Hello,

We run the technical workshop of an arable research farm. Volunteer potatoes in our sugar beet are still dabbed by hand. We need a tractor-mounted precision weeding sprayer that finds them with cameras and puts glyphosate on them alone. We would build up to five a year, for our own trial fields and those of partner farms, and look after them ourselves.

At up to 4 km/h it should treat a strip at least 2.5 m wide in one pass, which is five beet rows. It has to recognise plants equally well at noon and at dusk. On potatoes up to 50 mm high, a single shot may wet no more than 200 mm across the rows, measured on the soil. Later in the season we also want to treat plants up to 150 mm high. It carries 400 litres, and the spray pressure must be adjustable from 1 to 3 bar.

It goes on a category 2 three-point hitch to ISO 730. It may weigh 800 kg at most with a full tank, and must stay within 3.0 m wide for the road. The tractor's battery gives 12 V, and we can spare 900 W. Our satellite receivers screw onto the usual 5/8 inch x 11 survey thread. The machine works in rain and dust, so the electrics need IP54.

The driver must be able to stop the spray from the cab, and it must then stay off until he starts it again. A loss of power must stop it too.

Uncoupled, with a full tank, it must stand by itself on a 5 degree slope. We also want to clean and repair it from below while it is parked, with at least 800 mm free under the machine.

Regards,
Workshop, trials farm

**Design reasoning**

**What the field asks**

4 km/h is 1.11 m/s, so every 10 ms of delay costs 11 mm on the ground. The heaviest item is 400 kg of liquid. I assume that it acts at 2 g downward on rough headlands, with 1 g rearward. Five machines a year pay for no moulds, so every mechanical piece made here comes from stock tube, bar, plate or sheet, and the rest is bought.

**The same light at noon and at dusk**

Open cameras would see the tractor's shadow move over the leaves. A closed hood with two 2.6 m LED bars keeps most of the sunlight out instead. Skirts at the sides and rubber curtains at the front and rear hang to 100 mm over the soil. A stiff skirt at the rear would brush leaves over 100 mm high just before they are sprayed, where rubber gives way.

Four cameras with 8 mm lenses, 700 mm apart, look down from 1,190 mm. Each sees 1,050 x 795 mm, and between the side rails they see 2.8 m in all. Lenses of 12 mm would give finer pixels, but see only 700 mm each: three strips between them would go unseen, 29 mm wide at leaves 50 mm high and 88 mm at 150 mm. Two cameras with 8 mm lenses would have to stand at 1,587 mm, above this hood's crown at about 1,320 mm.

At 4 frames a second the machine moves 278 mm between pictures, so a plant that passes under a view is pictured at least twice. The nozzles stand 647 mm behind the lenses. A plant 150 mm high that has just missed one picture is still 69 mm ahead of the lenses in the next. That leaves 716 mm, or 0.64 s, to find it and open a valve.

**Twenty-nine narrow shots**

Nozzles 500 mm apart would wet a whole beet row for each potato. I space 29 of them at 100 mm. A 40 degree tip 200 mm over the soil wets 2 x 200 x tan 20° = 146 mm. Over leaves 50 mm high it still wets 109 mm, so the lanes close. A 50 mm pitch doesn't fit in one row: each valve reaches 74 mm sideways from its nozzle.

The valves are normally closed and open in 10 ms. At 4 bar the liquid holds the plunger on its 3 mm hole with 0.4 x 7.1 = 2.8 N, and the spring adds about 3 N. The coil pulls 12 N. This assumes that the plunger seals at the hole's edge, which needs a test.

**A boom that follows the season**

The stainless pipe, 22 x 1.5 mm, hangs from a 25 x 25 x 2 mm steel rail in five acetal clamps. Sleeves at the rail's ends slide on two posts, 22 mm down and 150 mm up, and two M8 screws clamp each. With an estimated 16 kg on it and free ends, the rail alone would sag 13 mm, which changes a fan's width by 9 mm.

**Liquid and pump**

A size 02 tip passes about 0.79 l/min at 3 bar, so all 29 take 22.9 l/min. I choose a 32 l/min diaphragm pump, which leaves 9.1 l/min to stir the tank. Size 03 would put half as much again on a plant, but take 34.2 l/min, and with all open the pump would hold only 3 x (32 / 34.2)² = 2.6 bar. A shaft-driven pump would follow the engine's speed and put a turning shaft between the links. The electric one needs 13.3 cm³ x 4 bar / 2π / 0.7 = 1.2 N m at the bypass pressure. The motor is rated at exactly that, with a peak of 3.6 N m. As the 70 % efficiency is assumed, this leaves no reserve: its current and heat at 4 bar are to be tested, and if they are too high, the bypass must open at a lower pressure.

The main line has a 16 mm bore (2.7 m/s up to the regulator), and each branch to the boom 13 mm (1.4 m/s). The branches hang in bows that straighten as the boom rises. Excess liquid returns through a pipe near the tank's floor, and its four jets stir the tank.

**The tank goes over the hitch**

Over the hood's middle, the liquid would act 870 mm behind the hitch pins: 3.4 kN m, or 5.6 kN in the top link over the 610 mm mast height. I put a bought polyethylene tank with its middle 188 mm behind the pins, which makes 0.74 kN m and 1.2 kN. The price is height: its middle stands 1,830 mm over the soil, and its filler 2.1 m. To spare a climb with glyphosate, a three-way cock in the suction line must let the pump fill the tank from the ground; its place within reach and its hose are still to be worked out. The model that follows lacks this and, from the last list, the second row of valves, the sealed computer and the lifting eyes, and all of them hold up its release. Its cradle also reaches 200 mm ahead of the pins, and a hose about 240 mm, so cab clearance must be checked while lifting.

A centre post of 80 x 80 x 6 mm and a tank beam of 80 x 50 x 5 mm carry it. I estimate 116 and 135 MPa in the assumed load case, against a yield of 235 MPa; both still need testing. The clevises are 12 mm S355, and the pins 42CrMo4.

Two stays rise from the rear sill behind the hood, and top beams and upper braces lead on over it to the uprights. These beams and braces are solid 25 mm bar. Its section modulus is about 2,580 mm³, where the stays' 2.5 mm wall gives about 1,420.

**A hood without a mould**

Seven bent ribs of 16 x 2 mm tube stand 466 mm apart on a welded base. Six aluminium skins, 1.5 mm thick, fill the bays. Each is about 2.4 m long when flat, so it comes out of a 2.5 m sheet. A welded cage is never exact, so the skins have 2 mm gaps and are drilled through the cage's tabs in place.

**Standing alone**

Four legs of 35 x 35 x 3 mm S355 tube slide in sleeves and are pinned in steps of 200 mm. Fully down, 192 mm of leg is still in its sleeve. If the two front legs bore all 700 kg, each would take 3.4 kN: 22 MPa of shear in its 10 mm pin, and about 118 kPa under its foot.

**Power and the stop**

Valves take 24.7 A, the pump 32, lights 6, the computer 10, hub and controller 1.8, and the stop circuit 0.4: together 74.9 A, or 899 W at 12 V. That is with every coil at full current. Once a valve is open, its driver board halves the current, so that a quarter of the power holds the plunger. A 100 A fuse and an isolator come first. Valves and pump then hang on a self-holding 80 A contactor. The cab's stop button, a torn cab lead or a dead battery drops it, and only the start button closes it again.

Each valve has its own lead to one of two driver boxes on the boom, so only two conduits, the two hoses and no valve leads cross to the moving part.

**Building and service**

The frame is welded in a jig and painted. The hood is built separately, slid in lengthwise under the stays and held by six screws. Then come skirts, legs, the bench-built boom, pump, tank and electrics. Cameras and lights come off from below, and both ends of the spray pipe unscrew for flushing.

**Check against the brief**

- Strip of 2.5 m: met. The nozzles span 28 x 100 mm = 2.8 m, 2.8 m is seen, and at leaves 50 mm high the views overlap by 1,006 - 700 = 306 mm.
- 4 km/h: to be tested. The valve takes 10 ms of the 0.64 s, and the computer must recognise the plant in the rest.
- Same result at noon and dusk: to be tested.
- Shot of 200 mm: partly missed. One nozzle wets 146 mm at the normal height; a plant between two lanes needs both nozzles, which wet 246 mm. A second, staggered row of 28 valves must bring that to 146 + 50 = 196 mm, with at most 29 open at once. As 6 mm more height would use up the rest, the boom must then work 22 mm down, at its lowest: 2 x 178 x tan 20° + 50 = 180 mm, to be tested with the tractor's lift and the heavier boom's sag. The row's pipe, clamps, drivers and wiring are still to be worked out.
- Plants of 150 mm: to be tested. The raised boom covers them, but wets 255 mm on the soil. At that height the views still overlap by 918 - 700 = 218 mm. Leaves over 100 mm brush the rear curtain, and must have sprung back by the nozzles, 200 mm behind it.
- 400 litres: met. The tank measures 1.63 x 0.695 x 0.438 m = 496 litres inside, less about 55 for its channels, grooves and corners.
- 1 to 3 bar: by the tips' nominal flow, all 29 take 29 x 0.79 = 22.9 l/min of the pump's 32, so it holds 3 bar with all of them open. To be tested, with the losses in filter, hoses and valves. At the lower end I estimate 0.8 bar in the spray pipe, with all valves shut and the whole flow leaving by the return pipe; that needs a measurement too.
- Category 2 hitch and receiver thread: met, with 28 mm lower pins, 825 mm between the lower balls, a 25.5 mm top pin 610 mm higher, and a 5/8 inch x 11 stud.
- 800 kg: about 700 kg by estimate, without the parts that the model lacks; to be weighed with them.
- 3.0 m: met with 2.92 m over pipe plugs and valves.
- 900 W: to be tested. With every coil at full current it is 899 W at 12.0 V, which leaves no reserve, and at a charging battery's 14.4 V the valves alone would take 130 W more: 1,029 W. With the current halved, 29 open valves take 427 / 4 = 107 W at 14.4 V. Even if all the rest drew its 50.2 A at that voltage, the total would be 723 + 107 = 830 W. For the 10 ms in which all 29 open together it could reach 723 + 427 = 1,150 W, and at its peak torque the starting pump motor alone takes about 3 x 32 = 96 A, also 1,150 W at 12 V. The workshop must say whether its 900 W allow such peaks. If not, the pump needs a soft start and the valves must open in turn; neither is in the model yet. The test must also show that half the current holds the plungers.
- IP54: met by the enclosures, missed by the vented computer tray, which only sheds rain: a sealed, fanless computer with a backup battery must replace the laptop. Its size and cooling are still to be worked out. For the cameras, USB plugs, receiver, modem, converter, pump motor, valve coils, battery socket, main fuse holder, cab control box, and the lamps and isolator in the cabinet's wall it is to be confirmed.
- Stop, restart and power loss: met by the circuit.
- 5 degree slope: I estimate 9.5 degrees with the legs fully down; to be tested.
- 800 mm underneath: the legs give 910 mm at the rear, but the hitch pins then stand about 1,300 mm over the ground. To be tested with the tractor; if it can't lift that high, a hoist must, as the next holes leave only 710 mm. That needs lifting eyes, worked out for a full and an empty tank.
- Five a year: met, as no made piece needs its own mould.

There are no gauge wheels, so the working height is only as steady as the tractor's hydraulics.

design.py (build123d, millimetres) builds the pieces and their assembly, and ends with product, the parts list, where each made piece names the folder of its shop programs. Its other words: bodies: what moves as one, the first standing still; joins: how the copies of a body hold; joints: a tree, each at 0 in the pose drawn; stops: copies that meet at the end of a range; springs: their two ends; cables: drawn only; order: each copy with the way it comes from, and how far; show: about six seconds of the product at work; stands: false if it is held, hung or bolted down; mounted: what a wall, door or bench holds; bends: pressed aside as the other moves; carries: the load of its use; yearly: how many are made in a year; spec: the ratings, loads, sizes and flows of such a product; drives: what moves each axis; tools: tool points with their payload. Part 1 of 5:

FILE: design.py
"""Tractor-mounted spot sprayer: four cameras under a lit hood find weeds, and 29 solenoid valves spray them.

x runs along the boom, +y is the way of travel, z is up from the skirts' hem, which runs 100 over the soil.
The tractor gives travel, lift and 12 V.
"""
import math
from typing import NamedTuple

from build123d import *


X, Y, Z = Vector(1, 0, 0), Vector(0, 1, 0), Vector(0, 0, 1)
SIDES, BOTH_ENDS = (-1, 1), (0, -1)
ON_BASE = (Align.CENTER, Align.CENTER, Align.MIN)
CLEAR = {3: 3.4, 4: 4.5, 5: 5.5, 6: 6.6, 8: 9, 10: 11}  # clearance holes
RIVET_NUT = {4: (6, 10.5, 5.5), 5: (7, 12, 6.5)}  # hole, length and thread of a blind rivet nut with a small countersunk head
DRAIN_D, DRAIN_RISE = 5, 12  # lets rain out of open tubes, and vents shut ones
END_CAP_T = 5  # the plate that is welded over the end of a tube
EDGE_BREAK, MITRE_BREAK = 0.3, 0.2  # the chamfer on square cuts that a hand meets, and the radius on slanted ones
FLAT_EDGE_R = 0.5  # of flat bar as it is sold
PITCH = {3: 0.5, 4: 0.7, 5: 0.8, 6: 1, 8: 1.25, 10: 1.5}  # coarse threads


def sin(a): return math.sin(math.radians(a))
def cos(a): return math.cos(math.radians(a))
def tan(a): return math.tan(math.radians(a))


class Drilled(NamedTuple):
    at: tuple
    along: Vector
    d: float
    depth: float
    tapped: bool = False
    countersink: float = 0


class Tube(NamedTuple):
    """A length of stock along x from 0: w along y, h along z (round if h is 0, solid if wall is 0); its ends lean by `cuts` degrees toward +x.
    `open_ends` (0 the first, -1 the last) are those that a hand meets, whose edges are broken."""
    w: float
    h: float
    wall: float
    length: float
    cuts: tuple = (0, 0)
    holes: tuple = ()
    open_ends: tuple = ()
    edge_r: float = 0

    @property
    def corner(self):
        return self.edge_r or 1.5 * (self.wall or 1)


def holes(section, face, stations, d, tapped=False, through=False):
    """Holes on the middle line of the face of a tube that looks along `face`: in that wall, or through both."""
    w, h, wall = section
    across = (w if face.Y else h) or w
    return tuple(Drilled(tuple(X * s + face * across / 2), -face, d, across + 4 if through else wall + 6, tapped) for s in stations)


def pin_holes(section, face, stations, d):
    """Drilled through both walls in line; both mouths are countersunk, which breaks their edges and leads the pin in."""
    return tuple(hole._replace(countersink=d + 2 * EDGE_BREAK) for hole in holes(section, face, stations, d, through=True) + holes(section, -face, stations, d))


def for_nut(at, along, thread, wall):
    """The hole for a rivet nut: walls under one diameter aren't tapped."""
    d = RIVET_NUT[thread][0]
    return Drilled(tuple(at), along, d, wall + 4, countersink=d + 1)


def nut_holes(section, face, stations, thread=5):
    return tuple(for_nut(hole.at, hole.along, thread, section[2]) for hole in holes(section, face, stations, thread))


def drain(section, face): return holes(section, face, [DRAIN_RISE], DRAIN_D)


def capped_beam(section, half):
    """A level beam that is deeper than the tubes it stands between: a cap shuts each end, with a drain beside it."""
    length = 2 * (half - END_CAP_T)
    return Tube(*section, length, holes=holes(section, -Z, [DRAIN_RISE, length - DRAIN_RISE], DRAIN_D))


# ---- Hood
BAY, RIB_COUNT, RIB_D, RIB_WALL = 466, 7, 16, 2
HOOD_HALF, LEAN, CROWN_R = 455, 15, 220  # at the middle line of a rib
FRAME_TOP = 140
HOOD_Z = FRAME_TOP + RIB_D / 2
RIB_X = [BAY * (k - RIB_COUNT // 2) for k in range(RIB_COUNT)]
BAY_X = [x + BAY / 2 for x in RIB_X[:-1]]
END_X = RIB_X[-1]
FLANK = (HOOD_HALF - CROWN_R * cos(LEAN)) / sin(LEAN)
CROWN_Z = HOOD_Z + FLANK * cos(LEAN) - CROWN_R * sin(LEAN)
RIB_FOOT, END_RIB_FOOT = RIB_D / 2, RIB_D / 2 * (1 + sin(LEAN)) / cos(LEAN)  # where a rib meets the base tubes
TAB_T, TAB_W, TAB_REACH, TAB_BEND = 3, 30, 38, 3
TAB_S = [36 + 216 * k for k in range(5)]  # up the flank
RIVET_D, RIVET_HOLE, RIVET_OFF = 5, 5.2, 24  # sheets and ties are clamped in the welded cage, and drilled through its tabs
LUG_L, LUG_HOLE, LUG_S, END_LUG_Y = 42, 27, -3, 135
SKIN_T, SKIN_GAP, SKIN_FOOT, SKIN_NOTCH = 1.5, 2, -2, (10, 13)  # the gaps take up the scatter of the cage
TAB_N = -RIB_D / 2  # outer faces, measured outward from the ribs' middle line
SKIN_N = TAB_N - TAB_T
INNER_N = SKIN_N - SKIN_T
PANEL_X = END_X + TAB_BEND  # outer face of an end panel
LUG_SEAT = math.sqrt((RIB_D / 2) ** 2 - TAB_BEND ** 2)
END_LUG_Z = HOOD_Z + LUG_SEAT
CROWN_TAB_Z = CROWN_Z + math.sqrt((CROWN_R + TAB_N) ** 2 - (TAB_W / 2) ** 2)  # outer face of the flat tab under a rib's crown
SKIN_R = CROWN_R + INNER_N + (CROWN_Z + CROWN_R + TAB_N - CROWN_TAB_Z) / (1 / sin(LEAN) - 1)  # inside a skin, which passes under that tab
SKIN_AXIS_Z = CROWN_TAB_Z - TAB_T - SKIN_T - SKIN_R
SLOT_W, SLOT_FROM, SLOT_TO = 8, 18, 40  # crown slots over the cameras, in degrees from the top
PATCH_T, PATCH_W, PATCH_SPAN = 1, 40, 46  # light seal under them
FOIL_T, FOIL_W, FOIL_FROM, FOIL_TO, FOIL_MARGIN = 0.3, 370, 45, 870, 60
GROMMET_X, GROMMET_S, GROMMET_HOLE, GROMMET_BORE = 75, 905, 25, 19
HOLD_DOWN_X = (-1050, -120, 1050)  # drilled through base tubes and sills together, once both are welded


def flank(x, s, n=0.0, side=-1):
    """The point s up a flank and n outside the ribs' middle line; side -1 is the rear."""
    return Vector(x, side * (HOOD_HALF - s * sin(LEAN) + n * cos(LEAN)), HOOD_Z + s * cos(LEAN) + n * sin(LEAN))


def outward(side): return Vector(0, side * cos(LEAN), sin(LEAN))
def upward(side): return Vector(0, -side * sin(LEAN), cos(LEAN))
def apex(n): return CROWN_Z + (CROWN_R + n) / sin(LEAN)


def tab_seats(x, under=0):
    """Each tab's place along a rib, `under` its outer face, with the way out of the hood: both flanks, then the crown."""
    return [(flank(x, s, TAB_N - under, side), outward(side)) for side in SIDES for s in TAB_S] + [(Vector(x, 0, CROWN_TAB_Z - under), Z)]


BASE_LONG = Tube(RIB_D, 0, RIB_WALL, 2 * END_X, (45, -45), holes((RIB_D, 0, RIB_WALL), Y, [END_X + x for x in HOLD_DOWN_X], CLEAR[5], through=True))
BASE_SHORT = Tube(RIB_D, 0, RIB_WALL, 2 * HOOD_HALF, (45, -45))

# ---- Cameras and lights
CAMERA_X = [700 * (k - 1.5) for k in range(4)]
CAMERA, CAMERA_Z, CAMERA_SCREWS = (44, 35, 20), 1132, 15
LENS_D, LENS_L, C_MOUNT = 30, 42, 25.4  # C-mount, 1 inch x 32
TIE_T, TIE_Z, TIE_FLANGE, TIE_FLANGE_HALF = 2, 1040, 20, 185  # a folded channel; the rail and the lights hang under its web, and come off from below
TIE_X = [x + RIVET_OFF for x in RIB_X[1:-1]]
CAMERA_RAIL_Y, CAMERA_RAIL_HALF, CAMERA_RAIL_SIZE = 60, 1100, (30, 30, 3)
BRACKET_T, BRACKET_W, BRACKET_SCREWS, BRACKET_SLOT = 3, 50, 14, 20
RAIL_STATIONS, RAIL_ACCESS_D = [CAMERA_RAIL_HALF + x for x in TIE_X], 10  # each screw's head passes the lower wall, and clamps the upper one to its tie
CAMERA_RAIL = Tube(*CAMERA_RAIL_SIZE, 2 * CAMERA_RAIL_HALF, holes=holes(CAMERA_RAIL_SIZE, -Z, RAIL_STATIONS, CLEAR[5], through=True) + holes(CAMERA_RAIL_SIZE, -Z, RAIL_STATIONS, RAIL_ACCESS_D)
                   + nut_holes(CAMERA_RAIL_SIZE, -Y, [CAMERA_RAIL_HALF + x + s * BRACKET_SCREWS for x in CAMERA_X for s in SIDES]), open_ends=BOTH_ENDS)
LED_BAR, LED_Y = (2600, 24, 12), 125
TIE_NUTS = [for_nut((0, y, TIE_Z), Z, 5, TIE_T) for y in (-LED_Y, CAMERA_RAIL_Y, LED_Y)]

# ---- Base frame
RAIL_X, RAIL_REAR, RAIL_FRONT, RAIL_SIZE = 1388, -610, 680, (40, 40, 3)
RAIL_Z = FRAME_TOP - RAIL_SIZE[1] / 2
FRAME_BOTTOM = FRAME_TOP - RAIL_SIZE[1]
INSIDE_X = RAIL_X - RAIL_SIZE[0] / 2
SILL_Y, SILL_SIZE = 470, (50, 40, 3)
SILL_INSIDE = SILL_Y - SILL_SIZE[0] / 2
SKIRT_T, SKIRT_SLOT = 3, 9  # slots, as polypropylene grows in the sun
SIDE_SKIRT_HALF, SIDE_SCREW_Y = 450, (-400, 0, 400)
CURTAIN_T, CURTAIN_H, CURTAIN_HALF, STRIP_T, STRIP_W = 2, 135, 1365, 3, 25  # rubber alone in front and behind, as tall leaves pass there
CURTAIN_SCREW_X = sorted(s * x for x in (271, 365, 670, 945, 1320) for s in SIDES)
CLAMP_STRIP = Tube(STRIP_W, STRIP_T, 0, 2 * CURTAIN_HALF, holes=holes((STRIP_W, STRIP_T, 0), Z, [CURTAIN_HALF + x for x in CURTAIN_SCREW_X], CLEAR[5], through=True),
                   open_ends=BOTH_ENDS, edge_r=FLAT_EDGE_R)  # extruded flat bar
TEE_X, TEE_Y, TEE_LUG, TEE_RISE = 20, -480, 56, 30  # hose tee on the rear sill
SIDE_RAIL = Tube(*RAIL_SIZE, RAIL_FRONT - RAIL_REAR, holes=nut_holes(RAIL_SIZE, Y, [y - RAIL_REAR for y in SIDE_SCREW_Y]), open_ends=BOTH_ENDS)
SILL_HOLES = nut_holes(SILL_SIZE, Y, [INSIDE_X + x for x in CURTAIN_SCREW_X]) + tuple(
    for_nut((INSIDE_X + x, SILL_Y - HOOD_HALF, SILL_SIZE[1] / 2), -Z, 5, SILL_SIZE[2]) for x in HOLD_DOWN_X)
FRONT_SILL = Tube(*SILL_SIZE, 2 * INSIDE_X, holes=SILL_HOLES, open_ends=BOTH_ENDS)
REAR_SILL = FRONT_SILL._replace(holes=SILL_HOLES + (for_nut((INSIDE_X + TEE_X + TEE_LUG, SILL_Y + TEE_Y, SILL_SIZE[1] / 2), -Z, 5, SILL_SIZE[2]),))
FRONT_BEAM = capped_beam((60, 60, 4), INSIDE_X)
BEAM_Y, BEAM_Z, BEAM_TOP = RAIL_FRONT - FRONT_BEAM.w / 2, FRAME_BOTTOM + FRONT_BEAM.h / 2, FRAME_BOTTOM + FRONT_BEAM.h

# ---- Uprights and headstock
UPRIGHT_X, UPRIGHT_Y, UPRIGHT_TOP, UPRIGHT_SIZE = 860, 770, 2075, (50, 50, 3)
COLLAR_Z, COLLAR_L, COLLAR_SIZE, UPRIGHT_PITCH = 1325, 100, (60, 60, 4), 240
UPRIGHT = Tube(*UPRIGHT_SIZE, UPRIGHT_TOP - BEAM_TOP, holes=pin_holes(UPRIGHT_SIZE, Z, [COLLAR_Z - BEAM_TOP + UPRIGHT_PITCH * k for k in range(4)], CLEAR[10]) + drain(UPRIGHT_SIZE, Y), open_ends=(-1,))
COLLAR = Tube(*COLLAR_SIZE, COLLAR_L, holes=holes(COLLAR_SIZE, Z, [COLLAR_L / 2], CLEAR[10], through=True))
BETWEEN_X, HEAD_FRONT, HEAD_REAR = UPRIGHT_X - UPRIGHT.w / 2, UPRIGHT_Y + UPRIGHT.w / 2, UPRIGHT_Y - UPRIGHT.w / 2
STUB = FRONT_BEAM._replace(length=125, holes=())
HITCH_Y, HITCH_Z, MAST_HEIGHT, SHOULDERS = 870, 380, 610, 825  # ISO 730 category 2
TOP_PIN_Z = HITCH_Z + MAST_HEIGHT
LOWER_PIN_D, TOP_PIN_D, LOWER_BALL, TOP_BALL = 28, 25.5, (56, 45), (51, 51)  # ISO 730 category 2
LOWER_FORK, TOP_FORK = 65, 54  # between the plates, with room for the links to converge and sway: ISO 730 category 2
CLEVIS_T, CLEVIS_R, CLEVIS_PLAY, CLEVIS_LEAD = 12, 38, 0.5, 4
PIN_HEAD_D, PIN_HEAD_L, PIN_NOSE, PIN_TAPER, LINCH_D, LINCH_HOLE, LINCH_OFF = 40, 10, 30, (8, 3), 11, 12, 8.8
HITCH_SPACER = Tube(38, 0, 4.5, (LOWER_FORK - LOWER_BALL[1]) / 2 - 0.5)  # slipped in beside each lower ball, once the link is in the fork
# With a full tank at 2 g down and 1 g rearward the post bears 116 MPa and the tank beam 135; pitching of 0.5 g each way is a range of 70 at the top clevis.
HEAD_DEPTH = 80  # of the centre post and both its beams along the travel; they are flush with the uprights in front
HEAD_Y = HEAD_FRONT - HEAD_DEPTH / 2
HITCH_BEAM = capped_beam((HEAD_DEPTH, 80, 4), BETWEEN_X)
TANK_BEAM, TANK_BEAM_Z = capped_beam((HEAD_DEPTH, 50, 5), BETWEEN_X), 1450
POST_FOOT, POST_SIZE = HITCH_Z + HITCH_BEAM.h / 2, (HEAD_DEPTH, 80, 6)
PLUG_Z, FUSE_Z, PLUG_SCREWS = 1070, 1170, 20  # on the centre post
CENTRE_POST = Tube(*POST_SIZE, TANK_BEAM_Z - TANK_BEAM.h / 2 - POST_FOOT,
                   holes=holes(POST_SIZE, Z, [z - POST_FOOT + s * PLUG_SCREWS for z in (PLUG_Z, FUSE_Z) for s in SIDES], 4, True) + drain(POST_SIZE, Z))
CROSS_TUBE, CROSS_Z = Tube(*UPRIGHT_SIZE, BETWEEN_X - CENTRE_POST.h / 2), 955
DIAGONAL_X, DIAGONAL_ANGLE = 440, 48
DIAGONAL = Tube(40, 40, 3, (DIAGONAL_X - CENTRE_POST.h / 2) / cos(DIAGONAL_ANGLE), (DIAGONAL_ANGLE - 90, DIAGONAL_ANGLE))

# ---- Stays over the hood, cross rail and mast
STAY_FOOT_Y, STAY_TOP, KNEE_Y, STAY_SIZE = -480, 1280, 282, (25, 25, 2.5)
SWITCH_S, SWITCH_BOX, SWITCH_OFF = 890, (70, 60, 42), 8  # light switch, up the left stay
STAY_LENGTH = (STAY_TOP - FRAME_TOP) / cos(LEAN)
EARTH_S = 404
LEFT_STAY = Tube(*STAY_SIZE, STAY_LENGTH, (-LEAN, -LEAN), holes(STAY_SIZE, Y, [SWITCH_S - 20, SWITCH_S + 20], CLEAR[5], through=True) + drain(STAY_SIZE, Z), open_ends=(-1,))
RIGHT_STAY = LEFT_STAY._replace(holes=nut_holes(STAY_SIZE, Z, [EARTH_S]) + drain(STAY_SIZE, Z))
TOP_BEAM_Z = STAY_TOP - STAY_SIZE[1] / 2
TOP_BEAM_Y = STAY_FOOT_Y + (TOP_BEAM_Z - FRAME_TOP) * tan(LEAN) + STAY_SIZE[1] / 2 / cos(LEAN)
CROSS_RAIL_Y, CROSS_RAIL_HALF, CROSS_RAIL_SIZE = -148, 858, (30, 30, 2)
KNEE_BAR = (*STAY_SIZE[:2], 0)  # solid, with its weld toes ground: the knee carries the rear of the machine, at 60 MPa
TOP_BEAM = Tube(*KNEE_BAR, KNEE_Y - TOP_BEAM_Y, (LEAN, 0))
CROSS_RAIL = Tube(*CROSS_RAIL_SIZE, 2 * CROSS_RAIL_HALF, (45, -45), open_ends=BOTH_ENDS)
UPPER_RISE, LOWER_FALL, LOWER_BRACE_Y = 11, 32, 260
UPPER_BRACE = Tube(*KNEE_BAR, (UPRIGHT_Y - COLLAR.w / 2 - KNEE_Y) / cos(UPPER_RISE), (UPPER_RISE, UPPER_RISE))
LOWER_BRACE = Tube(20, 20, 2, (HEAD_REAR - LOWER_BRACE_Y) / cos(LOWER_FALL), (90 - LOWER_FALL, -LOWER_FALL))
GUSSET_T, KNEE_GUSSET, LEG_GUSSET = 4, (100, 70), (55, 70)
MAST_TOP = 1615
MAST = Tube(40, 40, 2, MAST_TOP - END_CAP_T - STAY_TOP, open_ends=(0,))
MAST_Y = CROSS_RAIL_Y + (CROSS_RAIL.w + MAST.w) / 2
STUD_D, STUD_L, STUD_THREAD, STUD_THREAD_L, STUD_PITCH, STUD_RELIEF = 25, 35, 15.875, 20, 2.309, (12.5, 5)  # 5/8 inch x 11, survey mount
RECEIVER_W, RECEIVER_FOOT, RECEIVER_WAIST, RECEIVER_BODY, RECEIVER_H = 112, 44, 62, 100, 140

# ---- Parking legs
LEG_SIZE, SLEEVE_SIZE, LEG_TOP, SLEEVE_TOP, LEG_PIN_Z, LEG_PITCH = (35, 35, 3), (45, 45, 3), 1292, 315, 272, 200  # 2 a side for the sleeve's weld bead, tolerance and paint
LEG_PIN_D, LEG_HOLE, LEG_PIN_L, LEG_TRAVEL = 10, 10.5, 60, 1000
FOOT_GAP = 5  # room under a sleeve for the weld round the foot
LEG_BOTTOM = FRAME_BOTTOM - FOOT_GAP
LEG_STATIONS = [LEG_PIN_Z - LEG_BOTTOM + LEG_PITCH * k for k in range(6)]
LEG = Tube(*LEG_SIZE, LEG_TOP - LEG_BOTTOM, holes=pin_holes(LEG_SIZE, Z, LEG_STATIONS, LEG_HOLE) + pin_holes(LEG_SIZE, Y, LEG_STATIONS, LEG_HOLE) + drain(LEG_SIZE, -Y), open_ends=(-1,))
LEG_SLEEVE = Tube(*SLEEVE_SIZE, SLEEVE_TOP - FRAME_BOTTOM, holes=holes(SLEEVE_SIZE, Z, [LEG_PIN_Z - FRAME_BOTTOM], LEG_HOLE, through=True))
REAR_LEG_X, FRONT_LEG_X = 855, 1360
LEGS = [(s * REAR_LEG_X, -SILL_Y - (SILL_SIZE[0] + LEG_SLEEVE.w) / 2) for s in SIDES] + [(s * FRONT_LEG_X, RAIL_FRONT + LEG_SLEEVE.w / 2) for s in SIDES]
REAR_FOOT = (160, 100, 5)
# With a full tank a front foot bears 100 kPa, and the machine stands to 9.5 degrees on the legs' last holes.
FOOT_T, FOOT_OUT, FOOT_IN, FOOT_HEEL, FOOT_TOE, FOOT_TOE_W, FOOT_R = 12, 30, 90, 90, 200, 55, 10  # from the leg's middle

# ---- Tank and cradle
TANK_L, TANK_W, TANK_HALF_H, TANK_WALL = 1650, 715, 225, 6
TANK_Y, TANK_Z = 682, 1730  # middle of the parting line
TANK_CORNER, TANK_EDGE, TANK_DRAFT = 90, 35, 2
CORNER_RIB_W, CORNER_RIB_H, KEEL_END_H, RIB_BLEND = 45, 8, 45, 6  # a rib up each corner of the lower half; the keel runs out square at both ends
SEAM_W, SEAM_H = 3, 1  # the mould's seam round the middle, trimmed flat under the straps
TANK_FLOOR, TANK_TOP = TANK_Z - TANK_HALF_H, TANK_Z + TANK_HALF_H
KEEL_W = 110  # the duct along the floor, through which the pockets drain
CHANNEL_H, CHANNELS = 72, ((85, 112, 308, 318), (374, 386, 637, 685))  # x at the mouth, roof, roof, mouth
STRAP_X, GROOVE_H, GROOVE_FLOOR, GROOVE_MOUTH, RECESS_R, BLEND_R = 303, 35, 35, 62, 14, 12
FILLER_AT, FILLER_D, RING_D, LID_D = (-545, 750), 200, 260, 228
OUTLET_AT, RETURN_AT, VENT_AT, DRAIN_Y, DRAIN_Z = (0, 420), (-40, 660), (-430, 540), 915, 1580
BOSS_HOLE, BOSS_D, BOSS_T, G_HALF, G_PITCH = 25, 46, 6, 21, 1.814  # spin-welded bosses, G1/2
RETURN_BOSS_HOLE, RETURN_BOSS_D, G_THREE_QUARTER = 32, 53, 26.44  # the regulator's boss, G3/4
RETURN_PIPE, RETURN_THREAD, RETURN_PITCH, RETURN_NECK = (17.2, 0, 2.3), 16.66, 1.337, 13  # 3/8 inch pipe, with G3/8 on its turned neck
RETURN_GAP, JET_D, JET_RISES, RETURN_PLUG = 10, 8, (12, 30), Tube(12.5, 0, 0, 5)  # it ends just over the keel's floor, with two jets each way
RETURN_L = BOSS_T + 2 * TANK_HALF_H - TANK_WALL - RETURN_GAP
RETURN_TUBE = Tube(*RETURN_PIPE, RETURN_L, holes=holes(RETURN_PIPE, Z, [RETURN_L - rise for rise in JET_RISES], JET_D, through=True))
STRAP_W, STRAP_T, STRAP_BEND, STRAP_END = 40, 2, 20, 1555
STRAP_STUD_D, STRAP_STUD_L, STRAP_STUD_LAP, STRAP_STUD_THREAD = 8, 120, 45, 50
STRAP_WASHER = (16, 8.4, 1.6)
STRAP_STUD_Y = TANK_W / 2 + STRAP_T + STRAP_STUD_D / 2
ARM_X, BAR_Y, BAR_HALF, BAR_SIZE, REST_X = 346, 371, 366, (35, 35, 3), 745
ARM = Tube(40, 30, 4, 2 * BAR_Y + BAR_SIZE[0], open_ends=BOTH_ENDS)
TANK_REST = ARM._replace(length=240, open_ends=())
STOP_BAR = Tube(*BAR_SIZE, 2 * BAR_HALF, holes=tuple(Drilled((BAR_HALF + s * STRAP_X, BAR_Y - STRAP_STUD_Y, BAR_SIZE[1] / 2), -Z, CLEAR[8], BAR_SIZE[1] + 4) for s in SIDES), open_ends=BOTH_ENDS)

# ---- Pump and plumbing
SHELF, SHELF_X = (280, 150, 5), -470
SHELF_TOP = CROSS_Z + CROSS_TUBE.h / 2 + SHELF[2]
PUMP_RISE, PUMP_FEET, MOTOR_D, MOTOR_L, HEAD_D, HEAD_L, PUMP_PORT, PORT_X = 68, (55, 60), 100, 170, 110, 70, 75, 125
ARMATURE_D, BYPASS_D, BYPASS_L = 68, 30, 22
SHAFT_D, SHAFT_OUT, SHAFT_FLAT, SHAFT_PLAY, SHAFT_LEAD = 8, 12, 1, 0.03, 0.5  # the motor's shaft ends in a D
WOBBLE_HUB_D, WOBBLE_GAP, SET_SCREW_OUT, SET_SCREW = 20, 2, 5.5, (4, 6)  # from the motor's face
PUMP_AT = Vector(SHELF_X, UPRIGHT_Y, SHELF_TOP + PUMP_RISE)
CLIP_W, CLIP_T, CLIP_AT = 9, 0.7, 5
HOSE_D, FEED_D, SUCTION_D, HOSE_WALL, TAIL_WALL = 20, 23, 26, 3.5, 1.5  # the two branches, the line that carries the whole flow, and the suction line
BARB_L, HEAD_SCREWS, FILTER_L, COCK_L, MANIFOLD_RISE, MANIFOLD_HALF, GAUGE_D = 28, 26, 70, 56, 22, 70, 63

# ---- Boom
NOZZLE_X = [100 * (k - 14) for k in range(29)]
PIPE_Y, PIPE_Z, PIPE_HALF, PIPE_SIZE, OUTLET_D, INLET_X, INLET_HOLE = -647, 185, 1425, (22, 0, 1.5), 7, 650, 13
PIPE = Tube(*PIPE_SIZE, 2 * PIPE_HALF, holes=holes(PIPE_SIZE, -Z, [PIPE_HALF + x for x in NOZZLE_X], OUTLET_D) + holes(PIPE_SIZE, Z, [PIPE_HALF + s * INLET_X for s in SIDES], INLET_HOLE))
SOCKET_D, SOCKET_LAP, SOCKET_L, PLUG_HEAD = 28, 6, 14, (24, 9)  # both ends unscrew, to flush and drain the pipe
INLET_SPIGOT, INLET_COLLAR, INLET_TAIL, INLET_BEAD, INLET_BORE = (12.8, 10), (18, 8), (13, 28), 14.5, 10
BOOM_Y, BOOM_POST_X, BOOM_POST_TOP, BOOM_POST_SIZE, BOOM_SIZE = -597, 1380, 487, (20, 20, 2), (25, 25, 2)
BOOM_SLEEVE_SIZE = (30, 30, 3)  # 2 a side; the sleeves are tacked to the rail while they stand on their posts
BOOM_POST_Y = BOOM_Y + (BOOM_SLEEVE_SIZE[0] - BOOM_POST_SIZE[0]) / 2 - BOOM_SLEEVE_SIZE[2]  # the clamp screws draw the sleeve's front wall onto the post
BOOM_DOWN, BOOM_UP, CLAMP_SCREW_Z = 22, 150, (252, 292)
BOOM_SLEEVE_Z = FRAME_TOP + BOOM_DOWN
BOOM_STOP_Z = SLEEVE_TOP + BOOM_UP + 4.25  # the sleeve meets the head of an M5 cap screw
BOOM_POST = Tube(*BOOM_POST_SIZE, BOOM_POST_TOP - FRAME_TOP, holes=holes(BOOM_POST_SIZE, -Y, [BOOM_STOP_Z - FRAME_TOP], CLEAR[5], through=True) + drain(BOOM_POST_SIZE, -Y), open_ends=(-1,))
BOOM_SLEEVE = Tube(*BOOM_SLEEVE_SIZE, SLEEVE_TOP - BOOM_SLEEVE_Z, holes=holes(BOOM_SLEEVE_SIZE, Y, [z - BOOM_SLEEVE_Z for z in CLAMP_SCREW_Z], CLEAR[8]))
BOOM_RAIL = Tube(*BOOM_SIZE, 2 * BOOM_POST_X - BOOM_SLEEVE.w)
CLAMP_X, CLAMP_T, CLAMP_H, CLAMP_GAP, CLAMP_RIM, CLAMP_BOLT_Y = (-1350, -750, 50, 750, 1350), 20, 20, 0.5, 7, -623
SADDLE_D, SADDLE_W, SADDLE_EAR, VALVE_DROP, NIPPLE_D, NIPPLE_END = 34, 24, 21, 38, 16, 70
SEAT_X, PORT_D, PORT_END, PLUNGER_D, PLUNGER_L, STROKE, SPRING_L = 18, 22, 24, 9.8, 20, 1.24, 12  # inside a valve
COIL_FROM, COIL_TO, COIL_W, COIL_H, LEAD_X = 30, 74, 30, 32, 55
SEAL, SEAL_POCKET, SQUEEZE = (11.4, 2), 13.4, 0.4  # round each spigot; it and the tip's gasket are squeezed a fifth
GASKET_T, TIP_FLANGE, TIP_END, CAP_D, CAP_FROM, CAP_TO = 1.6, 2.5, 85, 24, 58, 79
TIP_D, TIP_FLATS, TIP_PLAY, TIP_SLIT = 11, 8, 0.3, 1.2  # the flats key a tip in its cap
VALVE_BOX, VALVE_BOX_X, VALVE_BOX_Y, LID_DEPTH, BOX_WALL, BOX_POST = (190, 125, 62), 510, -595, 30, 3, 12
BOX_SCREWS, SEALING_WASHER = (60, 25), (14, 5.2, 1.5)
CLAMP_WASHER, JAM_NUT_H, CLAMP_SCREW_L = (12, 6.4, 1.6), 4, 20
BEARER_SIZE, BEARER_HALF = (20, 20, 2), 35
BEARER = Tube(*BEARER_SIZE, 2 * BEARER_HALF, holes=nut_holes(BEARER_SIZE, Z, [BEARER_HALF + s * BOX_SCREWS[1] for s in SIDES]))
VALVE_BOX_Z = PIPE_Z + BOOM_RAIL.h / 2 + BEARER.h
VALVE_GLANDS = [(44 * (k - 1.5), z) for k in range(4) for z in (22, 47)]
VALVE_LEAD_D, INSERT_D, INSERT_HOLE_X, INSERT_Z = 4, 11, 2.3, (13, 22)  # each gland squeezes its rubber insert to 10, round two leads
VALVE_WAYS = [(0, way) for way in range(15)] + [(1, way) for way in range(1, 15)]  # box and way of each valve; the other three ways are blanked
CONDUIT_AT, CONDUIT_D, CONDUIT_GLAND_L = (0, 40), 21, 32
BOARD_T, DRIVER_BOARD, DRIVER_Y, DRIVER_RISE, DRIVER_HOLES = 1.6, (148, 72), 18, 10, (68, 0, 30)
DRIVER_SCREWS = [(0, 0)] + [(s * DRIVER_HOLES[0], y) for s in SIDES for y in DRIVER_HOLES[1:]]
VALVE_PLUGS = [(8.6 * (k - 7.5), -DRIVER_BOARD[1] / 2 + 9) for k in range(16)]
DRIVER_POWER, DRIVER_SIGNAL = (0, 12), (0, 29)

# ---- Cabinet and what stands round it
STAND_X, STAND_Y, STAND_TOP, STAND_SIZE = 190, -480, 645, (20, 20, 2)
CABINET, CABINET_SCREWS, CABINET_BOSS = (380, 280, 100), (150, 110), 9
CABINET_Z, CABINET_BACK = STAND_TOP - CABINET[1] / 2, STAND_Y - STAND_SIZE[0] / 2
HUB, HUB_Z, HUB_SCREWS = (64, 20, 35), 515, (-8, 43)
RIGHT_STAND_POST = Tube(*STAND_SIZE, STAND_TOP - END_CAP_T - FRAME_TOP, holes=drain(STAND_SIZE, Y))
LEFT_STAND_POST = RIGHT_STAND_POST._replace(holes=RIGHT_STAND_POST.holes + nut_holes(STAND_SIZE, -Z, [HUB_Z + z - FRAME_TOP for z in HUB_SCREWS], 4))
STAND_HALF, TRAY_SCREW_X, UPPER_RAIL_SIZE = STAND_X - STAND_SIZE[0] / 2, 165, (20, 60, 2)
LOWER_RAIL = Tube(*STAND_SIZE, 2 * STAND_HALF, holes=nut_holes(STAND_SIZE, -Y, [STAND_HALF + s * CABINET_SCREWS[0] for s in SIDES]))
UPPER_RAIL = Tube(*UPPER_RAIL_SIZE, 2 * STAND_HALF, holes=LOWER_RAIL.holes + nut_holes(UPPER_RAIL_SIZE, Z, [STAND_HALF + s * TRAY_SCREW_X for s in SIDES]))
CABINET_GLANDS = {name: 28 * k - 95 for k, name in enumerate(("plus", "minus", "pump", "lights", "receiver", "data", "computer", "hub"))}
GLAND_W, CABINET_CONDUIT_U, CAB_GLAND_AT, BULKHEAD_HOLE, BULKHEAD_L = 60, 145, (115, 28), 20, 34
CABINET_HOLES = [(u, GLAND_W, BULKHEAD_HOLE if name == "data" else 16) for name, u in CABINET_GLANDS.items()] + [(*CAB_GLAND_AT, 16)] + [(s * CABINET_CONDUIT_U, GLAND_W, 25) for s in SIDES]
CAB_SWITCH, CAB_SWITCH_Z, CAB_MAGNET, CAB_BUTTONS = (130, 70, 55), 1080, (40, 8), (40, 0, -38)  # stop, start and spray, for the driver; stowed on the left upright
LEAD_HOOK_Z, LEAD_HOOK_D, LEAD_HOOK_REACH, LEAD_HOOK_RISE, LEAD_HOOK_BEND, LEAD_HOOK_CHAMFER = 820, 8, 80, 50, 16, 0.5  # under that box
CAB_LEAD_D, HANK_R, HANK_TURNS = 6, 120, 4  # the 3 m of its lead that hang on the hook until the box goes into the cab
FLANGE_PAD, ISOLATOR_AT, LAMP_V, LAMP_W = (205, 64, 2), (-15, 48), (29, 55, 81), 42
KNOCK_OUT, KNOCK_OUT_GROOVE = (188, 52), 1.5  # the oval seam in that pad
ISOLATOR_PLATE, ISOLATOR_BODY, ISOLATOR_HOLE, KNOB_D, LAMP_HOLE = (64, 12), (46, 56), 22, 50, 12
PLATE, DIN_V, DIN_U, DIN_SCREW, DIN = (330, 244, 2), 55, (-110, 160), 10, (35, 27, 7.5, 1)  # EN 60715 rail
RAIL_MODULES = FUSE_BLOCK, RELAY, MINUS_BLOCK, CONTACTOR, SUPPRESSOR = (-33, 105), (29, 18), (65, 54), (110, 36), (137, 18)  # middle and width on the rail
FUSE_WAYS = {name: 15 * (k - 3) for k, name in enumerate(("left", "right", "pump", "lights", "computer", "hub", "stop"))}  # the first three lie behind the contactor
MAIN_CONTACT, HOLDING_CONTACT, COIL_TERMINAL = -12, 0, 12  # across the contactor, each with a terminal above and below
MODULE_H, MODULE_D, END_STOP = 76, 52, (9, 45, 20)
CONTROLLER, CONTROLLER_AT, CONTROLLER_HOLES, STANDOFF_L = (110, 76), (45, -55), (50, 33), 12
CONTROLLER_SCREWS = [(a * CONTROLLER_HOLES[0], b * CONTROLLER_HOLES[1]) for a in SIDES for b in SIDES]
CONTROLLER_PLUGS = {"power": (-32, 28), "relay": (-8, 28), "lamps": (18, 28), "cab": (37, 28), "left": (-30, -29), "receiver": (-4, -29), "right": (24, -29), "usb": (42, 0)}
TRAY, TRAY_X, TRAY_T, TRAY_REAR, COVER_LIP, COVER_SCREW_Y = (460, 230, 48), 35, 2, -620, 20, 85
COVER_SKIRT_Y = 46  # from here rearward the cover's lips hide the whole wall
TRAY_Y = TRAY_REAR + TRAY[1] / 2
TRAY_WINDOW, COVER_PLAY = (80, 12), 0.4
TRAY_VENTS, VENT_SLOT, VENT_PITCH, VENTS_AT = 7, (56, 8), 14, (172, 75)  # in the floor, beside the laptop
EAVE, DRIP_LIP = 16, 12  # the cover overhangs the front wall
COVER_SEAL, SEAL_ROOM, SEAL_LAP = (15, 5), 3.5, 2  # a sponge strip under the cover, the height that this wall leaves it, and how far it passes the wall
HINGE_X, HINGE_W, HINGE_D, HINGE_SCREWS, HINGE_BOSS, HINGE_REACH, HINGE_DROP = (38, 164), 30, 8, 8, 6, 9, 20  # at the edge of the eave
FAN, FAN_X, FAN_Y, FAN_SCREWS, FAN_HOLE = (60, 25), (-95, 25), 77, 25, 56  # under the tray's floor
HOOK, HOOK_Y, HOOK_SCREWS = (85, 24, 46, 5), 60, 6
LAPTOP, LAPTOP_X, FOAM_T, FOAM_BLOCK, FOAM_PAD = (280, 200, 23), -35, 20, 30, (200, 120, 25)  # the cover squeezes the pad to 18
LAPTOP_FOOT, LAPTOP_FEET = (20, 7), (115, 75)  # its fan draws air from under it
SIDE_BAR_Y, SIDE_BAR_Z, MODEM_X, MODEM_FEET = -384, 530, 515, 140
SIDE_BAR = Tube(*STAND_SIZE, UPRIGHT_X - STAY_SIZE[0] / 2 - STAND_HALF, holes=holes(STAND_SIZE, Z, [MODEM_X + s * MODEM_FEET - STAND_HALF for s in SIDES], CLEAR[5], through=True), open_ends=BOTH_ENDS)
SIDE_LINK = Tube(*STAND_SIZE, SIDE_BAR_Y - STAND_Y - STAND_SIZE[0])
SIDE_PLATE, SIDE_PLATE_AT = (330, 124, 3), (480, 490)
SIDE_FACE = SIDE_BAR_Y - SIDE_BAR.w / 2 - SIDE_PLATE[2]
SMALL_BOX, SMALL_BOX_X, SMALL_BOX_Z, SMALL_SCREWS, SMALL_GLANDS = (180, 180, 100), 390, 490, ((-55, -45), (55, -45), (-55, 15), (55, 15)), (15, 50)
BUFFER_SIZE, BUFFER_V, BUFFER_RISE, BUFFER_SCREW_U, BUFFER_LUG, BREATHER_U = (98, 52, 48), 52, 8, 58, 3, -50
CONVERTER, CONVERTER_X, CONVERTER_SCREWS = (100, 126, 47), 597, (38, 55)
MODEM, MODEM_LIFT, FILM_T, FILM_X, CABLE_TIE_X, CABLE_TIE = (360, 20, 155), 20, 0.5, (275, 790), (-45, 110), (8, 1.5)


# ---------------------------------------------------------------- features that many pieces share
def rod(d, a, b, mode=Mode.ADD):
    a, b = Vector(a), Vector(b)
    with Locations(Plane(a, z_dir=b - a)):
        Cylinder(d / 2, (b - a).length, align=ON_BASE, mode=mode)


def bore(d, a, b):
    rod(d, a, b, Mode.SUBTRACT)


def block(xs, ys, zs, mode=Mode.ADD):
    with Locations((min(xs), min(ys), min(zs))):
        Box(*(abs(b - a) for a, b in (xs, ys, zs)), align=Align.MIN, mode=mode)


def span(size, middle=0):
    return middle - size / 2, middle + size / 2


def slab(w, h, r, z0, z1, mode=Mode.ADD):
    with BuildSketch(Plane.XY.offset(z0), mode=Mode.PRIVATE) as plan:
        RectangleRounded(w, h, r)
    extrude(plan.sketch, z1 - z0, dir=Z, mode=mode)


def hexagon(flats, z0, z1, mode=Mode.ADD):
    with BuildSketch(Plane.XY.offset(z0), mode=Mode.PRIVATE) as plan:
        RegularPolygon(flats / 2, 6, major_radius=False)
    extrude(plan.sketch, z1 - z0, dir=Z, mode=mode)


def turned(profile, mode=Mode.ADD):
    """Revolves (diameter, z) corners about z."""
    with BuildSketch(Plane.XZ, mode=Mode.PRIVATE) as half:
        Polygon(*[(d / 2, z) for d, z in profile], align=None)
    revolve(half.sketch, Axis.Z, mode=mode)


def nearest(sketch, point):
    return sketch.vertices().sort_by_distance(Vector(*point))[0]


def bent(plane, corners, t, r):
    """The section of a bent strip: its middle line's corners, and the bends' inside radius."""
    p = [Vector(*c) for c in corners]
    ways = [(b - a).normalized() for a, b in zip(p, p[1:])]
    pairs = list(zip(ways[:1] + ways, ways + ways[-1:]))
    shifts = [Z.cross(a + b) * (t / 2 / (1 + a.dot(b))) for a, b in pairs]
    with BuildSketch(plane, mode=Mode.PRIVATE) as section:
        Polygon(*[c + s for c, s in zip(p, shifts)], *[c - s for c, s in zip(p, shifts)][::-1], align=None)
        for c, s, (a, b) in zip(p[1:-1], shifts[1:], pairs[1:]):
            inward = s if a.cross(b).Z > 0 else -s
            fillet(nearest(section, c + inward), r)
            fillet(nearest(section, c - inward), r + t)
    return section.sketch


def drill(hole):
    at = Vector(hole.at)
    bore(hole.d, at - hole.along, at + hole.along * hole.depth)
    if hole.countersink:
        with Locations(Plane(at, z_dir=hole.along)):
            Cone(hole.countersink / 2, hole.d / 2 - 0.5, (hole.countersink - hole.d) / 2 + 0.5, align=ON_BASE, mode=Mode.SUBTRACT)


def sawn(tube):
    with BuildPart() as part:
        with BuildSketch(Plane.YZ.offset(-2 * tube.w)):
            if tube.h:
                RectangleRounded(tube.w, tube.h, tube.corner)
                if tube.wall:
                    RectangleRounded(tube.w - 2 * tube.wall, tube.h - 2 * tube.wall, tube.corner - tube.wall, mode=Mode.SUBTRACT)
            else:
                Circle(tube.w / 2)
                if tube.wall:
                    Circle(tube.w / 2 - tube.wall, mode=Mode.SUBTRACT)
        extrude(amount=tube.length + 4 * tube.w)
        split(bisect_by=Plane((0, 0, 0), z_dir=(1, 0, -tan(tube.cuts[0]))), keep=Keep.TOP)
        split(bisect_by=Plane((tube.length, 0, 0), z_dir=(1, 0, -tan(tube.cuts[1]))), keep=Keep.BOTTOM)
        for end in tube.open_ends:
            rim = part.faces().sort_by(Axis.X)[end].edges()
            fillet(rim, MITRE_BREAK) if tube.cuts[end] else chamfer(rim, EDGE_BREAK)
        for hole in tube.holes:
            drill(hole)
    return part.part


def panel(w, h, t, r=0, drilled=(), d=0, slot=0):
    """A flat blank on z = 0 with holes, or slots along x, of one size."""
    with BuildPart() as part:
        with BuildSketch():
            RectangleRounded(w, h, r) if r else Rectangle(w, h)
            if drilled:
                with Locations(*drilled):
                    SlotOverall(slot, d, mode=Mode.SUBTRACT) if slot else Circle(d / 2, mode=Mode.SUBTRACT)
        extrude(amount=t)
    return part.part


def end_cap(tube): return panel(tube.w, tube.h, END_CAP_T, tube.corner)


def four(x, y):
    return [(a * x, b * y) for a in SIDES for b in SIDES]


# ---------------------------------------------------------------- frame
def make_side_rail(): return sawn(SIDE_RAIL)
def make_rear_sill(): return sawn(REAR_SILL)
def make_front_sill(): return sawn(FRONT_SILL)
def make_front_beam(): return sawn(FRONT_BEAM)
def make_stub(): return sawn(STUB)
def make_upright(): return sawn(UPRIGHT)
def make_collar(): return sawn(COLLAR)
def make_hitch_beam(): return sawn(HITCH_BEAM)
def make_hitch_spacer(): return sawn(HITCH_SPACER)
def make_centre_post(): return sawn(CENTRE_POST)
def make_cross_tube(): return sawn(CROSS_TUBE)
def make_diagonal(): return sawn(DIAGONAL)
def make_tank_beam(): return sawn(TANK_BEAM)
def make_cradle_arm(): return sawn(ARM)
def make_tank_rest(): return sawn(TANK_REST)
def make_stop_bar(): return sawn(STOP_BAR)
def make_left_stay(): return sawn(LEFT_STAY)
def make_right_stay(): return sawn(RIGHT_STAY)
def make_top_beam(): return sawn(TOP_BEAM)
def make_upper_brace(): return sawn(UPPER_BRACE)
def make_lower_brace(): return sawn(LOWER_BRACE)
def make_cross_rail(): return sawn(CROSS_RAIL)
def make_mast(): return sawn(MAST)
def make_leg_sleeve(): return sawn(LEG_SLEEVE)
def make_leg(): return sawn(LEG)
def make_boom_post(): return sawn(BOOM_POST)
def make_left_stand_post(): return sawn(LEFT_STAND_POST)
def make_right_stand_post(): return sawn(RIGHT_STAND_POST)
def make_lower_stand_rail(): return sawn(LOWER_RAIL)
def make_upper_stand_rail(): return sawn(UPPER_RAIL)
def make_side_bar(): return sawn(SIDE_BAR)
def make_side_link(): return sawn(SIDE_LINK)
def make_rear_foot(): return panel(*REAR_FOOT, 25)
def make_mast_cap(): return end_cap(MAST)
def make_front_beam_cap(): return end_cap(FRONT_BEAM)
def make_hitch_beam_cap(): return end_cap(HITCH_BEAM)
def make_tank_beam_cap(): return end_cap(TANK_BEAM)
def make_stand_post_cap(): return end_cap(RIGHT_STAND_POST)
def make_pump_shelf(): return panel(*SHELF, 10, four(*PUMP_FEET), 5)

def make_front_foot():
    """The leg stands on the origin, and +x points to the machine's middle; the other side's plate is turned over."""
    with BuildPart() as part:
        with BuildSketch() as plan:
            Polygon((-FOOT_OUT, -FOOT_HEEL), (FOOT_IN, -FOOT_HEEL), (FOOT_IN, FOOT_TOE), (FOOT_IN - FOOT_TOE_W, FOOT_TOE), (-FOOT_OUT, FOOT_OUT), align=None)
            fillet(plan.vertices(), FOOT_R)
        extrude(amount=FOOT_T)
    return part.part


SIDE_PLATE_HOLES = [(SMALL_BOX_X + u - SIDE_PLATE_AT[0], SMALL_BOX_Z + v - SIDE_PLATE_AT[1]) for u, v in SMALL_SCREWS] + [
    (CONVERTER_X + s * CONVERTER_SCREWS[0] - SIDE_PLATE_AT[0], s * CONVERTER_SCREWS[1]) for s in SIDES]
SIDE_PLATE_NUTS = [for_nut((x, y, SIDE_PLATE[2]), -Z, 5, SIDE_PLATE[2]) for x, y in SIDE_PLATE_HOLES]


def make_side_plate():
    with BuildPart() as part:
        slab(*SIDE_PLATE[:2], 5, 0, SIDE_PLATE[2])
        for hole in SIDE_PLATE_NUTS:
            drill(hole)
    return part.part


def gusset(long, high, lean):
    with BuildPart() as part:
        with BuildSketch():
            Polygon((0, 0), (long, 0), (-high * tan(lean), high), align=None)
        extrude(amount=GUSSET_T / 2, both=True)
    return part.part


def make_knee_gusset(): return gusset(*KNEE_GUSSET, LEAN)
def make_leg_gusset(): return gusset(*LEG_GUSSET, 0)


def clevis(pin_d):
    """Its top face looks into the fork, and is chamfered to lead the link in."""
    with BuildPart() as part:
        with BuildSketch():
            Circle(CLEVIS_R)
            Rectangle(HITCH_Y - HEAD_FRONT, 2 * CLEVIS_R, align=(Align.MAX, Align.CENTER))
        extrude(amount=CLEVIS_T)
        chamfer(part.edges().group_by(Axis.Z)[-1].sort_by(Axis.X)[1:], CLEVIS_LEAD)
        bore(pin_d + CLEVIS_PLAY, (0, 0, 0), (0, 0, CLEVIS_T))
    return part.part


def make_lower_clevis(): return clevis(LOWER_PIN_D)
def make_top_clevis(): return clevis(TOP_PIN_D)
def over_plates(fork): return fork + 2 * CLEVIS_T


def pin_profile(d, fork):
    """From the nose to the back of the head, which bears on z = 0."""
    end, (taper_l, taper_r) = over_plates(fork) + PIN_NOSE, PIN_TAPER
    return [(d - 2 * taper_r, end), (d, end - taper_l), (d, 0), (PIN_HEAD_D - 2, 0), (PIN_HEAD_D, -1), (PIN_HEAD_D, -PIN_HEAD_L)]


def hitch_pin(d, fork):
    profile = pin_profile(d, fork)
    with BuildPart() as part:
        turned([(0, profile[0][1]), *profile, (0, profile[-1][1])])
        bore(LINCH_HOLE, (-d, 0, over_plates(fork) + LINCH_OFF), (d, 0, over_plates(fork) + LINCH_OFF))
    return part.part


def make_lower_hitch_pin(): return hitch_pin(LOWER_PIN_D, LOWER_FORK)
def make_top_hitch_pin(): return hitch_pin(TOP_PIN_D, TOP_FORK)


def make_lead_hook():
    with BuildPart() as part:
        with BuildLine() as path:
            FilletPolyline((0, 0, 0), (0, LEAD_HOOK_REACH, 0), (0, LEAD_HOOK_REACH, LEAD_HOOK_RISE), radius=LEAD_HOOK_BEND)
        with BuildSketch(Plane.XZ):
            Circle(LEAD_HOOK_D / 2)
        sweep(path=path.wire())
        chamfer(part.faces().filter_by(GeomType.PLANE).edges(), LEAD_HOOK_CHAMFER)
    return part.part


def make_antenna_stud():
    (relief_d, relief_l), top = STUD_RELIEF, STUD_L + STUD_THREAD_L
    with BuildPart() as part:
        turned([(0, top), (STUD_THREAD - 3, top), (STUD_THREAD, top - 1.5), (STUD_THREAD, STUD_L + relief_l), (relief_d, STUD_L + relief_l), (relief_d, STUD_L), (STUD_D, STUD_L), (STUD_D, 0), (0, 0)])
    return part.part


# ---------------------------------------------------------------- hood
def rib(foot):
    with BuildPart() as part:
        with BuildLine() as path:
            Line(flank(0, foot), flank(0, FLANK))
            ThreePointArc(flank(0, FLANK), (0, 0, CROWN_Z + CROWN_R), flank(0, FLANK, side=1))
            Line(flank(0, FLANK, side=1), flank(0, foot, side=1))
        with BuildSketch(Plane(flank(0, foot), x_dir=X, z_dir=upward(-1))):
            Circle(RIB_D / 2)
            Circle(RIB_D / 2 - RIB_WALL, mode=Mode.SUBTRACT)
        sweep(path=path.wire())
    return part.part


def make_rib(): return rib(RIB_FOOT)
def make_end_rib(): return rib(END_RIB_FOOT)
def make_long_base_tube(): return sawn(BASE_LONG)
def make_short_base_tube(): return sawn(BASE_SHORT)
def make_rib_tab(): return panel(2 * TAB_REACH, TAB_W, TAB_T, 1.5, [(s * RIVET_OFF, 0) for s in SIDES], RIVET_HOLE)
def make_lug(): return panel(TAB_W, LUG_L, TAB_T, 1.5, [(0, LUG_HOLE - LUG_L / 2)], RIVET_HOLE)


def make_corner_tab():
    """The rib lies along y on the origin; one leg goes over the skin's edge, the other down the end panel."""
    corner = TAB_BEND + TAB_T / 2
    with BuildPart() as part:
        extrude(bent(Plane.XZ, [(-TAB_REACH, -TAB_T / 2), (corner, -TAB_T / 2), (corner, -TAB_REACH)], TAB_T, TAB_BEND), TAB_W / 2, both=True)
        bore(RIVET_HOLE, (-RIVET_OFF, 0, 1), (-RIVET_OFF, 0, -2 * TAB_T))
        bore(RIVET_HOLE, (0, 0, -RIVET_OFF), (3 * TAB_T, 0, -RIVET_OFF))
    return part.part


def side_view(p): return p.Y, p.Z


def rivet_holes(seats, t): return [Drilled(tuple(p), -out, RIVET_HOLE, t + 3) for p, out in seats]


SKIN_HOLES = rivet_holes([seat for s in SIDES for seat in tab_seats(s * (BAY / 2 - RIVET_OFF), TAB_T)] + [(flank(0, LUG_S + LUG_HOLE, SKIN_N, side), outward(side)) for side in SIDES], SKIN_T)


def skin(slot_x=None, grommet_x=None, edge_break=0):
    n = SKIN_N - SKIN_T / 2
    with BuildPart() as part:
        extrude(bent(Plane.YZ, [side_view(flank(0, SKIN_FOOT, n)), (0, apex(n)), side_view(flank(0, SKIN_FOOT, n, 1))], SKIN_T, SKIN_R), (BAY - SKIN_GAP) / 2, both=True)
        for hole in SKIN_HOLES:
            drill(hole)
        with Locations(*[Plane(flank(e * BAY / 2, 0, n, side), x_dir=X, z_dir=outward(side)) for e in SIDES for side in SIDES]):
            Box(2 * SKIN_NOTCH[0], 2 * SKIN_NOTCH[1], 4 * SKIN_T, mode=Mode.SUBTRACT)
        if slot_x:
            with BuildSketch(Plane.YZ.offset(slot_x)):
                for s in SIDES:
                    Polygon((0, CROWN_Z), *[(s * 2 * CROWN_R * sin(a), CROWN_Z + 2 * CROWN_R * cos(a)) for a in (SLOT_TO, SLOT_FROM)[::s]], align=None)
            extrude(amount=SLOT_W / 2, both=True, mode=Mode.SUBTRACT)
        if edge_break:
            crown_face = max(part.faces().filter_by(GeomType.CYLINDER), key=lambda f: f.area)
            chamfer([e for slot in crown_face.inner_wires() for e in slot.edges() if abs(e.center().X - slot_x) < SLOT_W], edge_break)
        if grommet_x:
            bore(GROMMET_HOLE, flank(grommet_x, GROMMET_S, 0), flank(grommet_x, GROMMET_S, 2 * INNER_N))
    return part.part


def make_plain_skin(): return skin()
def make_slotted_skin(edge_break=EDGE_BREAK): return skin(CAMERA_X[2] - BAY_X[3], None, edge_break)
def make_cable_skin(edge_break=EDGE_BREAK): return skin(CAMERA_X[2] - BAY_X[3], GROMMET_X - BAY_X[3], edge_break)


END_RIVETS = [side_view(p) for p, _ in tab_seats(0, RIVET_OFF)] + [(s * END_LUG_Y, END_LUG_Z + LUG_HOLE) for s in SIDES]
END_PANEL_HOLES = rivet_holes([((y, z, SKIN_T), Z) for y, z in END_RIVETS], SKIN_T)


def arch(n, bottom):
    """The hood's outline, n outside the ribs, from the height `bottom` up."""
    half = (apex(n) - bottom) * tan(LEAN)
    with BuildSketch(mode=Mode.PRIVATE) as outline:
        Polygon((-half, bottom), (half, bottom), (0, apex(n)), align=None)
        fillet(outline.vertices().sort_by(Axis.Y)[-1], CROWN_R + n)
    return outline.sketch


def make_end_panel():
    with BuildPart() as part:
        with BuildSketch():
            add(arch(TAB_N - SKIN_GAP, HOOD_Z + RIB_D / 2 + SKIN_GAP))
            with Locations(*[Location(side_view(p), math.degrees(math.atan2(out.Z, out.Y))) for p, out in tab_seats(0)]):
                Rectangle(2 * (TAB_T + TAB_BEND + 1), TAB_W + 2 * SKIN_GAP, mode=Mode.SUBTRACT)
        extrude(amount=SKIN_T)
        for hole in END_PANEL_HOLES:
            drill(hole)
    return part.part


def make_flank_foil(): return panel(FOIL_W, FOIL_TO - FOIL_FROM, FOIL_T)


def make_end_foil():
    with BuildPart() as part:
        extrude(arch(-FOIL_MARGIN, HOOD_Z + FOIL_MARGIN), FOIL_T)
    return part.part


def make_slot_seal():
    r = SKIN_R - PATCH_T / 2
    ends = [(s * (r * sin(PATCH_SPAN) + 0.5 * cos(PATCH_SPAN)), r * cos(PATCH_SPAN) - 0.5 * sin(PATCH_SPAN)) for s in SIDES]
    with BuildPart() as part:
        extrude(bent(Plane.YZ, [ends[0], (0, r / cos(PATCH_SPAN)), ends[1]], PATCH_T, r - PATCH_T / 2), PATCH_W / 2, both=True)
    return part.part


TIE_HOLES = rivet_holes([(flank(0, TAB_S[-1], INNER_N, side), outward(side)) for side in SIDES], TIE_T)


def make_tie():
    n, z = INNER_N - TIE_T / 2, TIE_Z + TIE_T / 2
    knee, foot, flange = (apex(n) - z) * tan(LEAN), TAB_S[-1] - TAB_W / 2, TAB_W / 2 + 1.5 * TIE_T
    with BuildPart() as part:
        extrude(bent(Plane.YZ, [side_view(flank(0, foot, n)), (-knee, z), (knee, z), side_view(flank(0, foot, n, 1))], TIE_T, TIE_T), TAB_W / 2, both=True)
        extrude(bent(Plane.XZ, [(-flange, TIE_Z + TIE_FLANGE), (-flange, z), (flange, z), (flange, TIE_Z + TIE_FLANGE)], TIE_T, TIE_T), TIE_FLANGE_HALF, both=True)
        for hole in TIE_HOLES + TIE_NUTS:
            drill(hole)
    return part.part


def make_camera_rail(): return sawn(CAMERA_RAIL)


CAMERA_RAIL_Z, BRACKET_Y = TIE_Z - CAMERA_RAIL.h / 2, CAMERA_RAIL_Y - (CAMERA_RAIL.w + BRACKET_T) / 2
BRACKET_TOP = CAMERA_Z + CAMERA[2] + BRACKET_T


def make_camera_bracket():
    """The slots level the camera. On the soil its view of 1050 x 795 overlaps the next by 350."""
    z = BRACKET_TOP - BRACKET_T / 2
    with BuildPart() as part:
        extrude(bent(Plane.YZ, [(BRACKET_Y, CAMERA_RAIL_Z - BRACKET_SLOT), (BRACKET_Y, z), (-CAMERA[1] / 2, z)], BRACKET_T, BRACKET_T), BRACKET_W / 2, both=True)
        with BuildSketch(Plane.XZ.offset(-BRACKET_Y)):
            with Locations(*[(s * BRACKET_SCREWS, CAMERA_RAIL_Z) for s in SIDES]):
                SlotOverall(BRACKET_SLOT, CLEAR[5], rotation=90)
        extrude(amount=BRACKET_T, both=True, mode=Mode.SUBTRACT)
        for s in SIDES:
            bore(CLEAR[3], (s * CAMERA_SCREWS, 0, z - BRACKET_T), (s * CAMERA_SCREWS, 0, z + BRACKET_T))
    return part.part


CURTAIN_Z, SIDE_SKIRT_Z = CURTAIN_H / 2, FRAME_TOP / 2


def make_curtain(): return panel(2 * CURTAIN_HALF, CURTAIN_H, CURTAIN_T, 3, [(x, RAIL_Z - CURTAIN_Z) for x in CURTAIN_SCREW_X], CLEAR[5])
def make_clamp_strip(): return sawn(CLAMP_STRIP)
def make_side_skirt(): return panel(2 * SIDE_SKIRT_HALF, FRAME_TOP, SKIRT_T, 8, [(y, RAIL_Z - SIDE_SKIRT_Z) for y in SIDE_SCREW_Y], CLEAR[5], SKIRT_SLOT)


# ---------------------------------------------------------------- tank (a catalogue moulding) and its straps
def recess(corners, inset):
    """A channel across the tank, through its mouth, roof, roof and mouth corners (x, z); grown by inset."""
    a, b, c, d = (Vector(*p) for p in corners)
    with BuildSketch(Plane.XZ, mode=Mode.PRIVATE) as section:
        Polygon(a + (a - b) * 0.3, b, c, d + (d - c) * 0.3, align=None)
        fillet([nearest(section, b), nearest(section, c)], RECESS_R)
        if inset:
            offset(amount=inset, kind=Kind.INTERSECTION)
    return section.sketch


def pockets(section, inset):
    """The room of a channel on both sides of the keel."""
    with BuildPart(mode=Mode.PRIVATE) as room:
        extrude(section.moved(Pos(0, KEEL_W / 2 - inset, 0)), TANK_W / 2, dir=Y)
        fillet([e for e in room.faces().sort_by(Axis.Y)[0].edges() if e.bounding_box().max.Z > -TANK_HALF_H], RECESS_R - 1 + inset)
        mirror(about=Plane.XZ)
    return room.part


def sharp_edges(solid):
    normals = {}
    for face in solid.faces():
        for edge in face.edges():
            normals.setdefault(edge, []).append(face.normal_at(edge @ 0.5))
    return [edge for edge, both in normals.items() if both[0].get_angle(both[-1]) > 30]
